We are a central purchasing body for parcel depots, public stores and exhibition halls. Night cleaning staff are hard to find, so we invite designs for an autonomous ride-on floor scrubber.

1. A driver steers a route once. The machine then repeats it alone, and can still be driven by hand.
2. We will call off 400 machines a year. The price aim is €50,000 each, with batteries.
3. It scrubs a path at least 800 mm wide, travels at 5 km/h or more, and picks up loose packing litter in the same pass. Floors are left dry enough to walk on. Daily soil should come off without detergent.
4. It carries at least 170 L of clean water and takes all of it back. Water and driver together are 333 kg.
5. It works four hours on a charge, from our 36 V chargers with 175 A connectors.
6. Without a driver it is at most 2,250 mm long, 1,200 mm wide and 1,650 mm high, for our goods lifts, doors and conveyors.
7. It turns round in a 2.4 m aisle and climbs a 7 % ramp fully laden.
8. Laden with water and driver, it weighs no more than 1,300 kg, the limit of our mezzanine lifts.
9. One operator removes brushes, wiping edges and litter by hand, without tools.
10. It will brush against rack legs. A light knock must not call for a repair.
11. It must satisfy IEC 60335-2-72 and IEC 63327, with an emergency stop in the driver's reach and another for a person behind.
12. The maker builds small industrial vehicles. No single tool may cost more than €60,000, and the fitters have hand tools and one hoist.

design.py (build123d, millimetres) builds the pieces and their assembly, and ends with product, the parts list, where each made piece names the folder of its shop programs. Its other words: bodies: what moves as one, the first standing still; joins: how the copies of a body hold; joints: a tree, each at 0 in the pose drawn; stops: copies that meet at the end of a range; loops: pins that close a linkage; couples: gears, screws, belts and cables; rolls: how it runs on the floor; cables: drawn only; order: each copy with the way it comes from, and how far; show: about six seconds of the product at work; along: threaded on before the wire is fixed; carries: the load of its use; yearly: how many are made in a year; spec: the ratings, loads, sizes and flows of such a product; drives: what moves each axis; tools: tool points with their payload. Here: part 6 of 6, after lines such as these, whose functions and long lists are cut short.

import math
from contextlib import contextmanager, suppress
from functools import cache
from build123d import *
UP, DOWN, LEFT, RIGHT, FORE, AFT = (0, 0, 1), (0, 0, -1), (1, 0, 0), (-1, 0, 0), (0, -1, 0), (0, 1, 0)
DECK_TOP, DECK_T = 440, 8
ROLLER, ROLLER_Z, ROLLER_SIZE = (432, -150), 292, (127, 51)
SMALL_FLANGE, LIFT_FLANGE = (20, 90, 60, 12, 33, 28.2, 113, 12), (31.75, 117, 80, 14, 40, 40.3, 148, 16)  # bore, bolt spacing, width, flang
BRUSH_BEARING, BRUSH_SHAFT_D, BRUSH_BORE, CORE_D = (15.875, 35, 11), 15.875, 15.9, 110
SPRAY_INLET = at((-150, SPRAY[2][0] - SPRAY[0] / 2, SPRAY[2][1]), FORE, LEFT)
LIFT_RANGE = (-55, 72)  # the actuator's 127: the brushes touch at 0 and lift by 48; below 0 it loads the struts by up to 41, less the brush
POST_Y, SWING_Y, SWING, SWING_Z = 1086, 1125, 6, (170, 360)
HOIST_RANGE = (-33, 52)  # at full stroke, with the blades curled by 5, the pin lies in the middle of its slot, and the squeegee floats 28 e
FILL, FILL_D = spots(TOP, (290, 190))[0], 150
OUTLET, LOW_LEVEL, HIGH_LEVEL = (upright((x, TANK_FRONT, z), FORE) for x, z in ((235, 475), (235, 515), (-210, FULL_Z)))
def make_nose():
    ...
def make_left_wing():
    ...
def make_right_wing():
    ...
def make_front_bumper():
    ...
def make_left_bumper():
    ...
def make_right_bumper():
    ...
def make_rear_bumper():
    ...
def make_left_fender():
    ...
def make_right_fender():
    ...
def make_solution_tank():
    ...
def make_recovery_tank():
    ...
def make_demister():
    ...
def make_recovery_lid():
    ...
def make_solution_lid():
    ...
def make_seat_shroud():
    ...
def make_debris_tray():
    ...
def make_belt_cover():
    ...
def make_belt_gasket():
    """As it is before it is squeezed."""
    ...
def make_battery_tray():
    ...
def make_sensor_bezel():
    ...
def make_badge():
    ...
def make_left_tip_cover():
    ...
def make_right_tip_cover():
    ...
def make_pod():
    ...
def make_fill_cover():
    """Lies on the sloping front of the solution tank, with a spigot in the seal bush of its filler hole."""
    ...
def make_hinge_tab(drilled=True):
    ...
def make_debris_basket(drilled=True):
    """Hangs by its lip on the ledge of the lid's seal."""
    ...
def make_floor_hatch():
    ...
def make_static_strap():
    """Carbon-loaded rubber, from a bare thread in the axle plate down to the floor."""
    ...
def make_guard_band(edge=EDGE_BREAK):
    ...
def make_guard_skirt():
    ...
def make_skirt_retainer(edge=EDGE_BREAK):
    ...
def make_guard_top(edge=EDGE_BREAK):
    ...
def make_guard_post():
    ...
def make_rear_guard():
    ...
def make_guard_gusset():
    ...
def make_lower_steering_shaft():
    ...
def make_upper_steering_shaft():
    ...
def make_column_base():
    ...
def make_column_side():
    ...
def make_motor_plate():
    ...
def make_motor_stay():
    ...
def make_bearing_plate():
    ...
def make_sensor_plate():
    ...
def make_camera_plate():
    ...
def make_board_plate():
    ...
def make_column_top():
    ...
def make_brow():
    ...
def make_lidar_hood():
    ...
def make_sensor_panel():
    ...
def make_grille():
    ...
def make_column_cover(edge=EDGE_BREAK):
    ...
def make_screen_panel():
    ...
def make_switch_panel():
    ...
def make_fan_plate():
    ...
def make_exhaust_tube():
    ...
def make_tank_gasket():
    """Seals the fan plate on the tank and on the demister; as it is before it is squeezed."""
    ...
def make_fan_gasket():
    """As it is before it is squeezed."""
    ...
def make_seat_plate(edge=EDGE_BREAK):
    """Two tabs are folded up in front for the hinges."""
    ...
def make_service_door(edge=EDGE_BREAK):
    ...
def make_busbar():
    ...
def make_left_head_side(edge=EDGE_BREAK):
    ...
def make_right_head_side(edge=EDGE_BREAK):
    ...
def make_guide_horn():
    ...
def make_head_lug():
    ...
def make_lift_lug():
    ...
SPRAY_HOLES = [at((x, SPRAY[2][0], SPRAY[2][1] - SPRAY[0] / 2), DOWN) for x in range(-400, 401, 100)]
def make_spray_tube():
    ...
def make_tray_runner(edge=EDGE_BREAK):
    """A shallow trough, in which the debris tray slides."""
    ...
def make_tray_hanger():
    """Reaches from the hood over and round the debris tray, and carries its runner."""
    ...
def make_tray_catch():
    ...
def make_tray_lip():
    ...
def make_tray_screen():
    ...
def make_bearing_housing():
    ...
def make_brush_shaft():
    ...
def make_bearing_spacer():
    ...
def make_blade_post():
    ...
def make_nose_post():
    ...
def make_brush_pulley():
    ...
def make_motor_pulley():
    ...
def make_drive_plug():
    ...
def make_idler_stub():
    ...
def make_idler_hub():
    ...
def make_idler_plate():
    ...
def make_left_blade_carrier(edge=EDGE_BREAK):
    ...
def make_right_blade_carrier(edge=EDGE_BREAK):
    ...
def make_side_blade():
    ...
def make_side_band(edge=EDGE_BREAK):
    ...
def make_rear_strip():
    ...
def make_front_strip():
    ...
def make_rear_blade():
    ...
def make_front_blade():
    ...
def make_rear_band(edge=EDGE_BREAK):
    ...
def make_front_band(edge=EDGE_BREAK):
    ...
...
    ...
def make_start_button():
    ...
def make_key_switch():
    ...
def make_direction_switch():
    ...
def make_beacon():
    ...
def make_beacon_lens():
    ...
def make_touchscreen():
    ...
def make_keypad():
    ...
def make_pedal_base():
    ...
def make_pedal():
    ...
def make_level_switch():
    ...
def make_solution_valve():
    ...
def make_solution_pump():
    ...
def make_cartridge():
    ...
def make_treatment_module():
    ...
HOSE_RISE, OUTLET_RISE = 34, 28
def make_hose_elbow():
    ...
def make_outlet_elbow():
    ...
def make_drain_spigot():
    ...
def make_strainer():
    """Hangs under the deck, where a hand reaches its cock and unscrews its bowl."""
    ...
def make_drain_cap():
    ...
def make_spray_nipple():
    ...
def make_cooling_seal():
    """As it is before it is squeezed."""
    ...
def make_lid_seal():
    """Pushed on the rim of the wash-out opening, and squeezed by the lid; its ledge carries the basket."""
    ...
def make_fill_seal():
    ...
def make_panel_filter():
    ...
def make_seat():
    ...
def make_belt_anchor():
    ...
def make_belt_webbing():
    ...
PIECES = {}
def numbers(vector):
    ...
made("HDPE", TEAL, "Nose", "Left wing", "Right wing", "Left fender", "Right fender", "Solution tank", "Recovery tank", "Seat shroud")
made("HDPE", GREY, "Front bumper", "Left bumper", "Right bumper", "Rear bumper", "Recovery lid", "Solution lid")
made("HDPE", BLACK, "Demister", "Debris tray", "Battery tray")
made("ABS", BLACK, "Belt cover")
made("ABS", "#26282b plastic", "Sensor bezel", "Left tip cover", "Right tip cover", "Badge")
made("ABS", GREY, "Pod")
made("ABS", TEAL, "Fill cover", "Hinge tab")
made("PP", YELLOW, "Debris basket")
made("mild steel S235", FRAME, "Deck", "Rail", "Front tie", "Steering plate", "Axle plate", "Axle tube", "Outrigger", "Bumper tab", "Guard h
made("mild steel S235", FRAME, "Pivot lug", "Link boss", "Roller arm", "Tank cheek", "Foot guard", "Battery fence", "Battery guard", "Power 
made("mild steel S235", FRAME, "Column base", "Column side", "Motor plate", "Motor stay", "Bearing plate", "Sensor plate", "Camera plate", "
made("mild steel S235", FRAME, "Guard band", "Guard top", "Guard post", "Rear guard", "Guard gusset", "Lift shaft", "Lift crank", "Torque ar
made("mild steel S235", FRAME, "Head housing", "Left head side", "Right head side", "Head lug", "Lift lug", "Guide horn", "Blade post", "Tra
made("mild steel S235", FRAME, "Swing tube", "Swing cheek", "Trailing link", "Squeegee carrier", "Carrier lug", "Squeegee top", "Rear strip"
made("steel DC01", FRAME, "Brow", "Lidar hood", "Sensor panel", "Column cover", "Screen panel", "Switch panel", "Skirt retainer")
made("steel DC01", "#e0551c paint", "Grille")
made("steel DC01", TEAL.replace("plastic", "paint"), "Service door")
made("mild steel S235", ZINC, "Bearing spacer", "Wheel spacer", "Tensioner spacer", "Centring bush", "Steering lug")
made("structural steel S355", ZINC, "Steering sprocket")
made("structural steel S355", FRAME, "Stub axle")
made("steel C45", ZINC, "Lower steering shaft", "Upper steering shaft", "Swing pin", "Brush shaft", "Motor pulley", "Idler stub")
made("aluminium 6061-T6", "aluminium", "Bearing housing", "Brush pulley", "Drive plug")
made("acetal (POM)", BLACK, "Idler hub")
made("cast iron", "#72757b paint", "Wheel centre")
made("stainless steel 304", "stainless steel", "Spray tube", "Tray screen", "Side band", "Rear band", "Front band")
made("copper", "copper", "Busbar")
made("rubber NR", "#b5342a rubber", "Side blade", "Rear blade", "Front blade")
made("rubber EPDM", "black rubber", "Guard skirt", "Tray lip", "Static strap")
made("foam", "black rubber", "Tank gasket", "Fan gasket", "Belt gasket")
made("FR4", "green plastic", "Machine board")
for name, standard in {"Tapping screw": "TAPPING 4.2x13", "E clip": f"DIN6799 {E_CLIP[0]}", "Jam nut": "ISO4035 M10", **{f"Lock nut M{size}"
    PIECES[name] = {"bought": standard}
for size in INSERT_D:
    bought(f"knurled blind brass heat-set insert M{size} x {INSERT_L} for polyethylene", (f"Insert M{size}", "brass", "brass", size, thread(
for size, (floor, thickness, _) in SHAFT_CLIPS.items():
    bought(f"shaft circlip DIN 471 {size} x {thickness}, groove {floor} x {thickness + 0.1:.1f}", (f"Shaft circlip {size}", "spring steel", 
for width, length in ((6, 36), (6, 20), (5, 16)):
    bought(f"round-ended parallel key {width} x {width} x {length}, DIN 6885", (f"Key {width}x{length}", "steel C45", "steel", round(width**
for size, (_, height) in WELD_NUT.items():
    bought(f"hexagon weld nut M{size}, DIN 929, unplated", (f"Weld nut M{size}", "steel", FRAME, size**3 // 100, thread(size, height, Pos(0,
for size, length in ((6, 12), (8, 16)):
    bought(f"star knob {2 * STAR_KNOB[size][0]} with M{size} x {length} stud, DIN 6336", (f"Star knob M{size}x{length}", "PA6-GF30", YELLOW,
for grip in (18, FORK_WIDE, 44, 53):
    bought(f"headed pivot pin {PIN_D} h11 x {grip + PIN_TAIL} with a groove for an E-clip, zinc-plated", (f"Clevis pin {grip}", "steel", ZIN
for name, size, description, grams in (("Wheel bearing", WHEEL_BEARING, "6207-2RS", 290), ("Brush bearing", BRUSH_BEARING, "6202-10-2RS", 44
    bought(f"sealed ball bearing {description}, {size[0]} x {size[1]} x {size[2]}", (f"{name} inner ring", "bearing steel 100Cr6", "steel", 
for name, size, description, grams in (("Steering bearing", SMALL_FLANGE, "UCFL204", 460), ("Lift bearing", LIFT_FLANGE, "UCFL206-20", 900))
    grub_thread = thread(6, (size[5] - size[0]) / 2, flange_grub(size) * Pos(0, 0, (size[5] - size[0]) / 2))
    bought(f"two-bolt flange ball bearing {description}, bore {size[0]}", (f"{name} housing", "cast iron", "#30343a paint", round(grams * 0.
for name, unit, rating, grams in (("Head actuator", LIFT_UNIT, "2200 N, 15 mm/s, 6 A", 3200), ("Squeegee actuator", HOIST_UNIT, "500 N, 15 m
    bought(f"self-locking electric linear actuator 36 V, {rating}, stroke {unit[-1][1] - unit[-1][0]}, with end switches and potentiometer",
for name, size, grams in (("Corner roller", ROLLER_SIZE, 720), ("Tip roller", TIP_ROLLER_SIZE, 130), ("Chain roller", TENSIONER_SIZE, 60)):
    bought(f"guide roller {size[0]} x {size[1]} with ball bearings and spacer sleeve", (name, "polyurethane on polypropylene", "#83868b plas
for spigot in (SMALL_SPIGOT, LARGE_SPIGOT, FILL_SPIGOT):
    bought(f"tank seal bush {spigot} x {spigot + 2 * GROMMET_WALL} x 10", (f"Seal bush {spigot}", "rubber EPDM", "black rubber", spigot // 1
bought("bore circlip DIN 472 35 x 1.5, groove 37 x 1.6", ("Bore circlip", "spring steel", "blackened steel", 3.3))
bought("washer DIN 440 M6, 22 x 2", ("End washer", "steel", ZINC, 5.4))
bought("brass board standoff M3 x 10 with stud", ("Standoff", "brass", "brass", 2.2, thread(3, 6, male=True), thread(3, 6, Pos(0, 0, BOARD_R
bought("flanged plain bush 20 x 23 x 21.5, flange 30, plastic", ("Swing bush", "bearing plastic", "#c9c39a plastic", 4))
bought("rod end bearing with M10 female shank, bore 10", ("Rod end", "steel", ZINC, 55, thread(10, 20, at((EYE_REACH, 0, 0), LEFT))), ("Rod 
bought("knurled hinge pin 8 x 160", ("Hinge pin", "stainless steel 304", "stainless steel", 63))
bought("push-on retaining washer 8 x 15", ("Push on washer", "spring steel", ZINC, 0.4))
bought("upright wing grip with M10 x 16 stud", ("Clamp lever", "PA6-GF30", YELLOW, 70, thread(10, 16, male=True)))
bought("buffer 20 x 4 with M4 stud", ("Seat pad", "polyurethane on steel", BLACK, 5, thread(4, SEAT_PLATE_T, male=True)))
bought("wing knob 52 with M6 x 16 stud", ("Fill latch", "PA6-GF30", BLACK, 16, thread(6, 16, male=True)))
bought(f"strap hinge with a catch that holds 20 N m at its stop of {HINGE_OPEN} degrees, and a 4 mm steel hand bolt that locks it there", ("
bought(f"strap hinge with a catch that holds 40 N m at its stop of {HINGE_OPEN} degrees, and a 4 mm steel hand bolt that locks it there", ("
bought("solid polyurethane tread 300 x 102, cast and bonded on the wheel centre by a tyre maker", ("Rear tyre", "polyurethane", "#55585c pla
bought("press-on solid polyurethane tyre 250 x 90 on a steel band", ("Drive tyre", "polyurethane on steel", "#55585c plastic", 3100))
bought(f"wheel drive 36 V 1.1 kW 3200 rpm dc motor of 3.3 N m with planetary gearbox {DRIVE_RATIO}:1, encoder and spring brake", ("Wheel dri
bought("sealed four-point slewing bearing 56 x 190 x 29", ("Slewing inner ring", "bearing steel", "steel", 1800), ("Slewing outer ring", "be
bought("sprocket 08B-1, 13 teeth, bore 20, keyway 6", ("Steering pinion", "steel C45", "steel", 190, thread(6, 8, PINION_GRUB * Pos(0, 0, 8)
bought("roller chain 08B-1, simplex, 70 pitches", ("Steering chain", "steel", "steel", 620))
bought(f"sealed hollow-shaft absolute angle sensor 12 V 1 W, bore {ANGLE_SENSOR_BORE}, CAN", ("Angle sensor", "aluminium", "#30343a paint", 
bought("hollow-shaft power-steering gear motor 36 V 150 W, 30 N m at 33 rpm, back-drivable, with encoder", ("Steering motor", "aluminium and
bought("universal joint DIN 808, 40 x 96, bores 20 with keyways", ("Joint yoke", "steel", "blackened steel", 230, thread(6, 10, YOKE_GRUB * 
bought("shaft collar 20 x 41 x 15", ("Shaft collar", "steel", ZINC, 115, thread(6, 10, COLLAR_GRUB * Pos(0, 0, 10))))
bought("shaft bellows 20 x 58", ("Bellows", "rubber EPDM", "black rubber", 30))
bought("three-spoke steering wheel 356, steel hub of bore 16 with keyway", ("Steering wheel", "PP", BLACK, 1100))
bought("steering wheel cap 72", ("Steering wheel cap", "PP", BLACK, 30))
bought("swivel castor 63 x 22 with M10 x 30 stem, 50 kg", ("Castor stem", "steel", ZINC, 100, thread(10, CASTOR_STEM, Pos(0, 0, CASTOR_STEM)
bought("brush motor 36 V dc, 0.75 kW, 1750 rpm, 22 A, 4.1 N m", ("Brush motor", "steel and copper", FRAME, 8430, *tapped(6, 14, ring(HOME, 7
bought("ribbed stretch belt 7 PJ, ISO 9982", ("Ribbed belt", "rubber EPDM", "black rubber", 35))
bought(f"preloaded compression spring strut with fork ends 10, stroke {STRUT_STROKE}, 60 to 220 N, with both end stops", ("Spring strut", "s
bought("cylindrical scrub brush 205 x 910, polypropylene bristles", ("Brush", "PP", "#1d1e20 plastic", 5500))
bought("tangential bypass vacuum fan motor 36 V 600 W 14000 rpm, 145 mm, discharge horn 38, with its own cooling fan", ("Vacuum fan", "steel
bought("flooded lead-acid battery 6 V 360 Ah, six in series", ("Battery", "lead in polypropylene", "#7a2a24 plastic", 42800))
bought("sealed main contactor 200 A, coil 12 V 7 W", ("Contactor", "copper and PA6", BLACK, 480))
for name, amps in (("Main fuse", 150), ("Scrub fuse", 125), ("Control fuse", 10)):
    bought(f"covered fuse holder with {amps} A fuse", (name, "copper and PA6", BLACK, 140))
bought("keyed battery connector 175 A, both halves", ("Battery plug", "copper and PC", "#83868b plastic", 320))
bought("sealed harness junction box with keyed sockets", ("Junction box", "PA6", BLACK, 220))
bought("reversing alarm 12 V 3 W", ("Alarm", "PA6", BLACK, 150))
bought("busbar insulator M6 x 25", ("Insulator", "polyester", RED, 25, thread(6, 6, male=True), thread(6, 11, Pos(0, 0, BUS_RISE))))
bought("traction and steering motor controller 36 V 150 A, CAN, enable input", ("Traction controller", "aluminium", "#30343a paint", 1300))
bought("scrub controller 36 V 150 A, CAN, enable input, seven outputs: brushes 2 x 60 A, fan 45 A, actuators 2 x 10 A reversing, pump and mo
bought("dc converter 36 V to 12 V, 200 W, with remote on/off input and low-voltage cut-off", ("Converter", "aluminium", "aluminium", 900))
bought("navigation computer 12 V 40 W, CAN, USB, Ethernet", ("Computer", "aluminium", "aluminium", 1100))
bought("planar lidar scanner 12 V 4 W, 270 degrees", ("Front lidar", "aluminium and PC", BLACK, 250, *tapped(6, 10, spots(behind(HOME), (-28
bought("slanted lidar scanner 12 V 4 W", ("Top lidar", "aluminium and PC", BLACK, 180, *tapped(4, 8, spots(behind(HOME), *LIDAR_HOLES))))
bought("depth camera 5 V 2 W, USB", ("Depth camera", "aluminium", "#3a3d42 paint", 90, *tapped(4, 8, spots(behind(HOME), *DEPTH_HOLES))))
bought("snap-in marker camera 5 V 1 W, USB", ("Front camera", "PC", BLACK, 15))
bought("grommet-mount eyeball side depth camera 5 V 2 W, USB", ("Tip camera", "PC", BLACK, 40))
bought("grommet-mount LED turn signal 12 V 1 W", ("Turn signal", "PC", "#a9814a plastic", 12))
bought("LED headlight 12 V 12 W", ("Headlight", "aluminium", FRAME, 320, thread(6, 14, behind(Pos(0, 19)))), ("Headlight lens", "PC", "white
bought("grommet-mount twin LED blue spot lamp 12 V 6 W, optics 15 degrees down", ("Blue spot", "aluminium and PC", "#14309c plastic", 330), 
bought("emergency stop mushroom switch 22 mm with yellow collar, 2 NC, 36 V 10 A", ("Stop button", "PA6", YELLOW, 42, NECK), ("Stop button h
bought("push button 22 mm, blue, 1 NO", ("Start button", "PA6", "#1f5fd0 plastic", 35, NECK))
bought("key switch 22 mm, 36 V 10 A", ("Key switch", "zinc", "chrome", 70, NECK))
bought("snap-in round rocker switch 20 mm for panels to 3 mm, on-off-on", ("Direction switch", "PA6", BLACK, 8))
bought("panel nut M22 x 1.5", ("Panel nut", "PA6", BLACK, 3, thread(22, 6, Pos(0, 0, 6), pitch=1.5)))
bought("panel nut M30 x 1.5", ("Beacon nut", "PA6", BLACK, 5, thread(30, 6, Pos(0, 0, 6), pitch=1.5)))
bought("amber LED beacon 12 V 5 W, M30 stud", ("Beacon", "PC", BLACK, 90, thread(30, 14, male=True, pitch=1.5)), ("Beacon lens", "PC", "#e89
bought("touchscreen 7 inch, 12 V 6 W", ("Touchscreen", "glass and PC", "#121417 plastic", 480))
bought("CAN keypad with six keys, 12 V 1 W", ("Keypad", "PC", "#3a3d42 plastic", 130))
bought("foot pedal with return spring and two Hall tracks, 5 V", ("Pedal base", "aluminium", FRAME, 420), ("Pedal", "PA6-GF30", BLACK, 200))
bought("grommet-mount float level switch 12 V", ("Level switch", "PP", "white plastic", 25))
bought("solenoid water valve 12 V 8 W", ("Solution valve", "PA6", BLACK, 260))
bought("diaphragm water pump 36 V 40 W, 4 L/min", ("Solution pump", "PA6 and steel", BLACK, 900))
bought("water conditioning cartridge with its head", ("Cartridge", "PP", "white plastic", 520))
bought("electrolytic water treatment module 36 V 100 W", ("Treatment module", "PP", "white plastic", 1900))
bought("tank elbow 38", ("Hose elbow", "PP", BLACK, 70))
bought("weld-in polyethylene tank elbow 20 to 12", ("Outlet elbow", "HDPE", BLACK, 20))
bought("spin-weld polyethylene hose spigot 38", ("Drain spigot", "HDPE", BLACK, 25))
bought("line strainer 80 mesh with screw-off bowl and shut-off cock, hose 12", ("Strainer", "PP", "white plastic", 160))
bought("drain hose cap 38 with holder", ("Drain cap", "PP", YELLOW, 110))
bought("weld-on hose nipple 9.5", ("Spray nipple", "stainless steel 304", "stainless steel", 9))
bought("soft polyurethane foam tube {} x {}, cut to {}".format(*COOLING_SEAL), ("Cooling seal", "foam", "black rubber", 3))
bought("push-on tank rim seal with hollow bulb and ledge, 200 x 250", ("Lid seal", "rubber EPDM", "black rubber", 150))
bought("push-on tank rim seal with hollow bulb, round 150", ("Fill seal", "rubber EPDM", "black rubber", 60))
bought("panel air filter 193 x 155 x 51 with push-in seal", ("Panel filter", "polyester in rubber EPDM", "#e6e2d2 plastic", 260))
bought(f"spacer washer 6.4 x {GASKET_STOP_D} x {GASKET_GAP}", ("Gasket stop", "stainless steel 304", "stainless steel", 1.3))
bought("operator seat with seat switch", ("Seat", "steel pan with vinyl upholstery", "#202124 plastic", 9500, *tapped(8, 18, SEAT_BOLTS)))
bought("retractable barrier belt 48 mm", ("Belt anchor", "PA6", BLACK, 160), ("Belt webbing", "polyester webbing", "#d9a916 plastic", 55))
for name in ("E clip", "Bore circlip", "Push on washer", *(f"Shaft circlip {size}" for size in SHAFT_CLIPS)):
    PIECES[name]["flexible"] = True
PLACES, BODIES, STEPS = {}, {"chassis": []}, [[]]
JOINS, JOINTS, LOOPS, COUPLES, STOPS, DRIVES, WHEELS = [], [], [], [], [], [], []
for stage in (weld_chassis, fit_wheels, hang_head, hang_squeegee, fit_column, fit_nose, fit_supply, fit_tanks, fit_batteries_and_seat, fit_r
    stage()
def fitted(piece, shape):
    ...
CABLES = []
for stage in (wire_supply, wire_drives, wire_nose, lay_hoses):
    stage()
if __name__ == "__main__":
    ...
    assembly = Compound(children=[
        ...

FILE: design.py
        *fitted("Spray tube", make_spray_tube()),  # Spray tube
        *fitted("Spray nipple", make_spray_nipple()),  # Spray nipple
        *fitted("Left head side", make_left_head_side()),  # Left head side
        *fitted("Blade post", make_blade_post()),  # Blade post
        *fitted("Guide horn", make_guide_horn()),  # Guide horn
        *fitted("Right head side", make_right_head_side()),  # Right head side
        *fitted("Tray runner", make_tray_runner()),  # Tray runner
        *fitted("Tray catch", make_tray_catch()),  # Tray catch
        *fitted("Head lug", make_head_lug()),  # Head lug
        *fitted("Lift lug", make_lift_lug()),  # Lift lug
        *fitted("Tray hanger", make_tray_hanger()),  # Tray hanger
        *fitted("Bearing housing", make_bearing_housing()),  # Bearing housing
        *fitted("Bore circlip", make_bore_circlip()),  # Bore circlip
        *fitted("Brush bearing inner ring", make_inner_ring(BRUSH_BEARING)),  # Brush bearing inner ring
        *fitted("Brush bearing outer ring", make_outer_ring(BRUSH_BEARING)),  # Brush bearing outer ring
        *fitted("Bearing spacer", make_bearing_spacer()),  # Bearing spacer
        *fitted("Brush shaft", make_brush_shaft()),  # Brush shaft
        *fitted("Key 5x16", make_key(5, 16)),  # Key 5x16
        *fitted("Drive plug", make_drive_plug()),  # Drive plug
        *fitted("End washer", make_end_washer()),  # End washer
        *fitted("Button screw M6x16, thread lock", make_button_screw(6, 16)),  # Button screw M6x16, thread lock
        *fitted("Brush motor", make_brush_motor()),  # Brush motor
        *fitted("Brush motor rotor", make_brush_motor_rotor()),  # Brush motor rotor
        *fitted("Motor pulley", make_motor_pulley()),  # Motor pulley
        *fitted("Brush pulley", make_brush_pulley()),  # Brush pulley
        *fitted("Ribbed belt", make_ribbed_belt()),  # Ribbed belt
        *fitted("Belt gasket", make_belt_gasket()),  # Belt gasket
        *fitted("Belt cover", make_belt_cover()),  # Belt cover
        *fitted("Screw sleeve M6x5", make_screw_sleeve(6, 5)),  # Screw sleeve M6x5
        *fitted("Button screw M6x12, nylon patch", make_button_screw(6, 12)),  # Button screw M6x12, nylon patch
        *fitted("Brush", make_brush()),  # Brush
        *fitted("Idler hub", make_idler_hub()),  # Idler hub
        *fitted("Idler bearing inner ring", make_inner_ring(IDLER_BEARING)),  # Idler bearing inner ring
        *fitted("Idler bearing outer ring", make_outer_ring(IDLER_BEARING)),  # Idler bearing outer ring
        *fitted("Idler stub", make_idler_stub()),  # Idler stub
        *fitted("Shaft circlip 15", make_shaft_circlip(15)),  # Shaft circlip 15
        *fitted("Idler plate", make_idler_plate()),  # Idler plate
        *fitted("Flange bolt M8x20", make_flange_bolt(8, 20)),  # Flange bolt M8x20
        *fitted("Star knob M6x12", make_star_knob(6, 12)),  # Star knob M6x12
        *fitted("Link rod", make_link_rod()),  # Link rod
        *fitted("Jam nut", make_jam_nut()),  # Jam nut
        *fitted("Rod end", make_rod_end()),  # Rod end
        *fitted("Rod end ball", make_rod_end_ball()),  # Rod end ball
        *fitted("Spring strut", make_spring_strut()),  # Spring strut
        *fitted("Spring strut rod", make_spring_strut_rod()),  # Spring strut rod
        *fitted("Clevis pin 20", make_clevis_pin(20)),  # Clevis pin 20
        *fitted("Swing tube", make_swing_tube()),  # Swing tube
        *fitted("Swing cheek", make_swing_cheek()),  # Swing cheek
        *fitted("Swing bush", make_swing_bush()),  # Swing bush
        *fitted("Trailing link", make_trailing_link()),  # Trailing link
        *fitted("Clevis pin 53", make_clevis_pin(53)),  # Clevis pin 53
        *fitted("Squeegee carrier", make_squeegee_carrier()),  # Squeegee carrier
        *fitted("Carrier lug", make_carrier_lug()),  # Carrier lug
        *fitted("Castor stem", make_castor_stem()),  # Castor stem
        *fitted("Castor fork", make_castor_fork()),  # Castor fork
        *fitted("Castor wheel", make_castor_wheel()),  # Castor wheel
        *fitted("Squeegee actuator", make_actuator(HOIST_UNIT)),  # Squeegee actuator
        *fitted("Squeegee actuator rod", make_actuator_rod(HOIST_UNIT)),  # Squeegee actuator rod
        *fitted("Swing pin", make_swing_pin()),  # Swing pin
        *fitted("Shaft circlip 20", make_shaft_circlip(20)),  # Shaft circlip 20
        *fitted("Squeegee top", make_squeegee_top()),  # Squeegee top
        *fitted("Spout", make_spout()),  # Spout
        *fitted("Rear strip", make_rear_strip()),  # Rear strip
        *fitted("Front strip", make_front_strip()),  # Front strip
        *fitted("Rear blade", make_rear_blade()),  # Rear blade
        *fitted("Rear band", make_rear_band()),  # Rear band
        *fitted("Low thumb screw M6x12", make_low_thumb_screw(6, 12)),  # Low thumb screw M6x12
        *fitted("Front blade", make_front_blade()),  # Front blade
        *fitted("Front band", make_front_band()),  # Front band
        *fitted("Tip roller", make_roller(TIP_ROLLER_SIZE, 8)),  # Tip roller
        *fitted("Tip roller sleeve", make_roller_sleeve(TIP_ROLLER_SIZE, 8)),  # Tip roller sleeve
        *fitted("Flange bolt M8x40", make_flange_bolt(8, 40)),  # Flange bolt M8x40
        *fitted("Clamp lever", make_clamp_lever()),  # Clamp lever
        *fitted("Steering bearing housing", make_flange_housing(SMALL_FLANGE)),  # Steering bearing housing
        *fitted("Steering bearing inner ring", make_flange_insert(SMALL_FLANGE)),  # Steering bearing inner ring
        *fitted("Flange bolt M10x25", make_flange_bolt(10, 25)),  # Flange bolt M10x25
        *fitted("Column base", make_column_base()),  # Column base
        *fitted("Column side", make_column_side()),  # Column side
        *fitted("Motor plate", make_motor_plate()),  # Motor plate
        *fitted("Motor stay", make_motor_stay()),  # Motor stay
        *fitted("Bearing plate", make_bearing_plate()),  # Bearing plate
        *fitted("Camera plate", make_camera_plate()),  # Camera plate
        *fitted("Sensor plate", make_sensor_plate()),  # Sensor plate
        *fitted("Board plate", make_board_plate()),  # Board plate
        *fitted("Column top", make_column_top()),  # Column top
        *fitted("Standoff", make_standoff()),  # Standoff
        *fitted("Machine board", make_machine_board()),  # Machine board
        *fitted("Button screw M3x6, thread lock", make_button_screw(3, 6)),  # Button screw M3x6, thread lock
        *fitted("Depth camera", make_depth_camera()),  # Depth camera
        *fitted("Button screw M4x12, thread lock", make_button_screw(4, 12)),  # Button screw M4x12, thread lock
        *fitted("Steering motor", make_steering_motor()),  # Steering motor
        *fitted("Steering motor output", make_steering_motor_output()),  # Steering motor output
        *fitted("Screw sleeve M8x9", make_screw_sleeve(8, 9)),  # Screw sleeve M8x9
        *fitted("Flange bolt M8x90", make_flange_bolt(8, 90)),  # Flange bolt M8x90
        *fitted("Lock nut M8", make_lock_nut(8)),  # Lock nut M8
        *fitted("Lower steering shaft", make_lower_steering_shaft()),  # Lower steering shaft
        *fitted("Key 6x36", make_key(6, 36)),  # Key 6x36
        *fitted("Key 6x20", make_key(6, 20)),  # Key 6x20
        *fitted("Steering pinion", make_steering_pinion()),  # Steering pinion
        *fitted("Set screw M6x8, thread lock", make_set_screw(6, 8)),  # Set screw M6x8, thread lock
        *fitted("Floor hatch", make_floor_hatch()),  # Floor hatch
        *fitted("Steering chain", make_steering_chain()),  # Steering chain
        *fitted("Joint yoke", make_joint_yoke()),  # Joint yoke
        *fitted("Joint cross", make_joint_cross()),  # Joint cross
        *fitted("Upper steering shaft", make_upper_steering_shaft()),  # Upper steering shaft
        *fitted("Shaft collar", make_shaft_collar()),  # Shaft collar
        *fitted("Set screw M6x10, thread lock", make_set_screw(6, 10)),  # Set screw M6x10, thread lock
        *fitted("Traction controller", make_controller()),  # Traction controller
        *fitted("Scrub controller", make_controller()),  # Scrub controller
        *fitted("Converter", make_controller()),  # Converter
        *fitted("Computer", make_controller()),  # Computer
        *fitted("Button screw M6x10, thread lock", make_button_screw(6, 10)),  # Button screw M6x10, thread lock
        *fitted("Front lidar", make_front_lidar()),  # Front lidar
        *fitted("Flange bolt M6x12", make_flange_bolt(6, 12)),  # Flange bolt M6x12
        *fitted("Front bumper", make_front_bumper()),  # Front bumper
        *fitted("Insert M6", make_insert(6)),  # Insert M6
        *fitted("Insert M8", make_insert(8)),  # Insert M8
        *fitted("Headlight", make_headlight()),  # Headlight
        *fitted("Headlight lens", make_headlight_lens()),  # Headlight lens
        *fitted("Screw sleeve M6x6", make_screw_sleeve(6, 6)),  # Screw sleeve M6x6
        *fitted("Flange bolt M6x16", make_flange_bolt(6, 16)),  # Flange bolt M6x16
        *fitted("Nose post", make_nose_post()),  # Nose post
        *fitted("Nose", make_nose()),  # Nose
        *fitted("Badge", make_badge()),  # Badge
        *fitted("Push on washer", make_push_on_washer()),  # Push on washer
        *fitted("Seal bush 38", make_seal_bush(38)),  # Seal bush 38
        *fitted("Blue spot", make_blue_spot()),  # Blue spot
        *fitted("Blue spot lens", make_blue_spot_lens()),  # Blue spot lens
        *fitted("Flange bolt M8x80", make_flange_bolt(8, 80)),  # Flange bolt M8x80
        *fitted("Sensor panel", make_sensor_panel()),  # Sensor panel
        *fitted("Sensor bezel", make_sensor_bezel()),  # Sensor bezel
        *fitted("Tapping screw", make_tapping_screw()),  # Tapping screw
        *fitted("Grille", make_grille()),  # Grille
        *fitted("Front camera", make_front_camera()),  # Front camera
        *fitted("Left wing", make_left_wing()),  # Left wing
        *fitted("Seal bush 20", make_seal_bush(20)),  # Seal bush 20
        *fitted("Turn signal", make_turn_signal()),  # Turn signal
        *fitted("Tip camera", make_tip_camera()),  # Tip camera
        *fitted("Left tip cover", make_left_tip_cover()),  # Left tip cover
        *fitted("Screw sleeve M6x2.5", make_screw_sleeve(6, 2.5)),  # Screw sleeve M6x2.5
        *fitted("Button screw M6x16, nylon patch", make_button_screw(6, 16)),  # Button screw M6x16, nylon patch
        *fitted("Screen panel", make_screen_panel()),  # Screen panel
        *fitted("Touchscreen", make_touchscreen()),  # Touchscreen
        *fitted("Button screw M3x8, nylon patch", make_button_screw(3, 8)),  # Button screw M3x8, nylon patch
        *fitted("Right wing", make_right_wing()),  # Right wing
        *fitted("Right tip cover", make_right_tip_cover()),  # Right tip cover
        *fitted("Switch panel", make_switch_panel()),  # Switch panel
        *fitted("Keypad", make_keypad()),  # Keypad
        *fitted("Stop button", make_stop_button()),  # Stop button
        *fitted("Stop button head", make_stop_button_head()),  # Stop button head
        *fitted("Panel nut", make_panel_nut()),  # Panel nut
        *fitted("Key switch", make_key_switch()),  # Key switch
        *fitted("Direction switch", make_direction_switch()),  # Direction switch
        *fitted("Brow", make_brow()),  # Brow
        *fitted("Lidar hood", make_lidar_hood()),  # Lidar hood
        *fitted("Top lidar", make_top_lidar()),  # Top lidar
        *fitted("Button screw M4x10, nylon patch", make_button_screw(4, 10)),  # Button screw M4x10, nylon patch
        *fitted("Column cover", make_column_cover()),  # Column cover
        *fitted("Bellows", make_bellows()),  # Bellows
        *fitted("Steering wheel", make_steering_wheel()),  # Steering wheel
        *fitted("Wheel washer", make_wheel_washer()),  # Wheel washer
        *fitted("Lock nut M12", make_lock_nut(12)),  # Lock nut M12
        *fitted("Steering wheel cap", make_steering_wheel_cap()),  # Steering wheel cap
        *fitted("Control fuse", make_fuse()),  # Control fuse
        *fitted("Contactor", make_contactor()),  # Contactor
        *fitted("Scrub fuse", make_fuse()),  # Scrub fuse
        *fitted("Main fuse", make_fuse()),  # Main fuse
        *fitted("Battery plug", make_battery_plug()),  # Battery plug
        *fitted("Solution valve", make_solution_valve()),  # Solution valve
        *fitted("Solution pump", make_solution_pump()),  # Solution pump
        *fitted("Junction box", make_junction_box()),  # Junction box
        *fitted("Cartridge", make_cartridge()),  # Cartridge
        *fitted("Strainer", make_strainer()),  # Strainer
        *fitted("Alarm", make_alarm()),  # Alarm
        *fitted("Insulator", make_insulator()),  # Insulator
        *fitted("Busbar", make_busbar()),  # Busbar
        *fitted("Button screw M6x10", make_button_screw(6, 10)),  # Button screw M6x10
        *fitted("Rear bumper", make_rear_bumper()),  # Rear bumper
        *fitted("Solution tank", make_solution_tank()),  # Solution tank
        *fitted("Fill seal", make_fill_seal()),  # Fill seal
        *fitted("Level switch", make_level_switch()),  # Level switch
        *fitted("Outlet elbow", make_outlet_elbow()),  # Outlet elbow
        *fitted("Drain spigot", make_drain_spigot()),  # Drain spigot
        *fitted("Drain cap", make_drain_cap()),  # Drain cap
        *fitted("Seal bush 63", make_seal_bush(63)),  # Seal bush 63
        *fitted("Fill cover", make_fill_cover()),  # Fill cover
        *fitted("Fill latch", make_fill_latch()),  # Fill latch
        *fitted("Hinge tab", make_hinge_tab()),  # Hinge tab
        *fitted("Solution lid", make_solution_lid()),  # Solution lid
        *fitted("Hinge pin", make_hinge_pin()),  # Hinge pin
        *fitted("Recovery tank", make_recovery_tank()),  # Recovery tank
        *fitted("Hose elbow", make_hose_elbow()),  # Hose elbow
        *fitted("Lid seal", make_lid_seal()),  # Lid seal
        *fitted("Debris basket", make_debris_basket()),  # Debris basket
        *fitted("Demister", make_demister()),  # Demister
        *fitted("Panel filter", make_panel_filter()),  # Panel filter
        *fitted("Tank gasket", make_tank_gasket()),  # Tank gasket
        *fitted("Gasket stop", make_gasket_stop()),  # Gasket stop
        *fitted("Fan plate", make_fan_plate()),  # Fan plate
        *fitted("Exhaust tube", make_exhaust_tube()),  # Exhaust tube
        *fitted("Button screw M6x20, thread lock", make_button_screw(6, 20)),  # Button screw M6x20, thread lock
        *fitted("Fan gasket", make_fan_gasket()),  # Fan gasket
        *fitted("Screw sleeve M6x2", make_screw_sleeve(6, 2)),  # Screw sleeve M6x2
        *fitted("Vacuum fan", make_vacuum_fan()),  # Vacuum fan
        *fitted("Vacuum fan impeller", make_vacuum_fan_impeller()),  # Vacuum fan impeller
        *fitted("Cooling seal", make_cooling_seal()),  # Cooling seal
        *fitted("Low thumb screw M6x20", make_low_thumb_screw(6, 20)),  # Low thumb screw M6x20
        *fitted("Battery tray", make_battery_tray()),  # Battery tray
        *fitted("Battery", make_battery()),  # Battery
        *fitted("Seat shroud", make_seat_shroud()),  # Seat shroud
        *fitted("Cable grommet 26", make_cable_grommet(26)),  # Cable grommet 26
        *fitted("Service door", make_service_door()),  # Service door
        *fitted("Treatment module", make_treatment_module()),  # Treatment module
        *fitted("Seat plate", make_seat_plate()),  # Seat plate
        *fitted("Seat", make_seat()),  # Seat
        *fitted("Seat pad", make_seat_pad()),  # Seat pad
        *fitted("Seat hinge strap", make_hinge_strap()),  # Seat hinge strap
        *fitted("Seat hinge leaf", make_hinge_leaf()),  # Seat hinge leaf
        *fitted("Button screw M6x16", make_button_screw(6, 16)),  # Button screw M6x16
        *fitted("Lock nut M6", make_lock_nut(6)),  # Lock nut M6
        *fitted("Recovery lid", make_recovery_lid()),  # Recovery lid
        *fitted("Pod", make_pod()),  # Pod
        *fitted("Beacon", make_beacon()),  # Beacon
        *fitted("Beacon lens", make_beacon_lens()),  # Beacon lens
        *fitted("Beacon nut", make_beacon_nut()),  # Beacon nut
        *fitted("Start button", make_start_button()),  # Start button
        *fitted("Screw sleeve M6x4", make_screw_sleeve(6, 4)),  # Screw sleeve M6x4
        *fitted("Hinge strap", make_hinge_strap()),  # Hinge strap
        *fitted("Hinge leaf", make_hinge_leaf()),  # Hinge leaf
        *fitted("Left bumper", make_left_bumper()),  # Left bumper
        *fitted("Left fender", make_left_fender()),  # Left fender
        *fitted("Corner roller", make_roller(ROLLER_SIZE, 10)),  # Corner roller
        *fitted("Corner roller sleeve", make_roller_sleeve(ROLLER_SIZE, 10)),  # Corner roller sleeve
        *fitted("Right bumper", make_right_bumper()),  # Right bumper
        *fitted("Right fender", make_right_fender()),  # Right fender
        *fitted("Static strap", make_static_strap()),  # Static strap
        *fitted("Screw sleeve M8x4", make_screw_sleeve(8, 4)),  # Screw sleeve M8x4
        *fitted("Pedal base", make_pedal_base()),  # Pedal base
        *fitted("Pedal", make_pedal()),  # Pedal
        *fitted("Belt anchor", make_belt_anchor()),  # Belt anchor

        *fitted("Belt webbing", make_belt_webbing()),  # Belt webbing
        *fitted("Debris tray", make_debris_tray()),  # Debris tray
        *fitted("Tray screen", make_tray_screen()),  # Tray screen
        *fitted("Tray lip", make_tray_lip()),  # Tray lip
        *fitted("Star knob M8x16", make_star_knob(8, 16)),  # Star knob M8x16
        *fitted("Left blade carrier", make_left_blade_carrier()),  # Left blade carrier
        *fitted("Side blade", make_side_blade()),  # Side blade
        *fitted("Side band", make_side_band()),  # Side band
        *fitted("Right blade carrier", make_right_blade_carrier()),  # Right blade carrier
        *fitted("Guard top", make_guard_top()),  # Guard top
        *fitted("Guard band", make_guard_band()),  # Guard band
        *fitted("Guard post", make_guard_post()),  # Guard post
        *fitted("Guard skirt", make_guard_skirt()),  # Guard skirt
        *fitted("Skirt retainer", make_skirt_retainer()),  # Skirt retainer
        *fitted("Flange bolt M12x30", make_flange_bolt(12, 30)),  # Flange bolt M12x30
        *fitted("Rear guard", make_rear_guard()),  # Rear guard
        *fitted("Guard gusset", make_guard_gusset()),  # Guard gusset
        *fitted("Flange bolt M10x20", make_flange_bolt(10, 20)),  # Flange bolt M10x20
        *fitted("Clevis pin 18", make_clevis_pin(18)),  # Clevis pin 18
    ])

product = {
    "name": "Autonomous ride-on floor scrubber",
    "yearly": 400,
    "pieces": PIECES,
    "bodies": BODIES,
    "joins": JOINS,
    "joints": JOINTS,
    "stops": STOPS,
    "loops": LOOPS,
    "couples": COUPLES,
    "drives": DRIVES,
    "rolls": {"along": list(FORE), "wheels": WHEELS, "driven_by": "traction"},
    "tools": [{"on": "Deck-1", "at": [0, 850, DECK_TOP], "payload_kg": 333}],
    "carries": [{"on": ["Seat-1"], "newtons": 1400}, {"on": ["Solution tank-1"], "newtons": 1860}],
    # 36 V rail: six 6 V 360 Ah batteries in series, 175 A plug, 150 A fuse, 200 A main contactor, two busbars;
    #   the minus pole is led back by wire, and the frame carries no current.
    #   Traction controller (150 A, two 25 mm2 leads): wheel motor with its brake and encoder (15 mm cable through the slewing
    #   bearing), steering motor with its encoder (8 mm cable), the fork's angle sensor (4 mm cable).
    #   Scrub controller (seven outputs, 125 A fuse, two 16 mm2 leads; 73 A at work): two brush motors (22 A each, 9 mm cables), head
    #   actuator (6 A), and by the 9 mm trunk and the junction box the fan (17 A), squeegee actuator (2 A), pump (1 A) and treatment module (3 A).
    # 12 V rail: converter, 16 A, fed through a 10 A fuse; the key switch works its remote input, so that with the key off
    #   the rail is dead, the contactor drops, and nothing draws on the batteries. On it: computer (lidars, depth, front and
    #   tip cameras on its own ports) and machine board.
    #   Machine board: contactor, headlights, blue spot, turn signals, pedals, direction switch, keypad, touchscreen and CAN; by the
    #   16 mm trunk and the junction box the valve, alarm, beacon, start button, seat and level switches.
    # Stop: each button has a cable of its own and two contacts. One pair lies in series with the contactor's coil, the other
    #   in the enable lead of both controllers; either cuts every drive and applies the brake, and the board compares the two.
    "cables": CABLES,
    "order": STEPS[0],
    "show": [
        {"move": {"head lift": LIFT_RANGE[1], "squeegee lift": HOIST_RANGE[1], "head float": 0, "squeegee float.slide": 0}, "seconds": 1},
        {"move": {"steering": 60, "squeegee swing": -SWING}, "seconds": 1},
        {"move": {"steering": 0, "squeegee swing": 0, "head lift": 0, "squeegee lift": 0}, "seconds": 1.2},
        {"light": True, "seconds": 0.3},
        {"move": {"traction": 360, "front brush": -1800, "rear brush": -1800, "fan": 3600}, "seconds": 2.5, "steady": True},  # litter rises between the brushes and flies over the rear one
    ],
    "spec": {"size": [2030, 1070, 1475], "grams": 785000, "volts": 36, "watts": 2600, "run_hours": 4, "flows": [
        {"of": "water", "bar": 0.08, "in": numbers((FILL * Pos(0, 0, -20)).position), "out": numbers((OUTLET * Pos(0, -30, OUTLET_RISE)).position), "bore": 6},
        {"of": "water", "bar": 1, "in": numbers((SPRAY_INLET * Pos(0, 0, 18)).position), "out": numbers((SPRAY_HOLES[0] * Pos(0, 0, -0.5)).position), "bore": 2},
    ]},
}
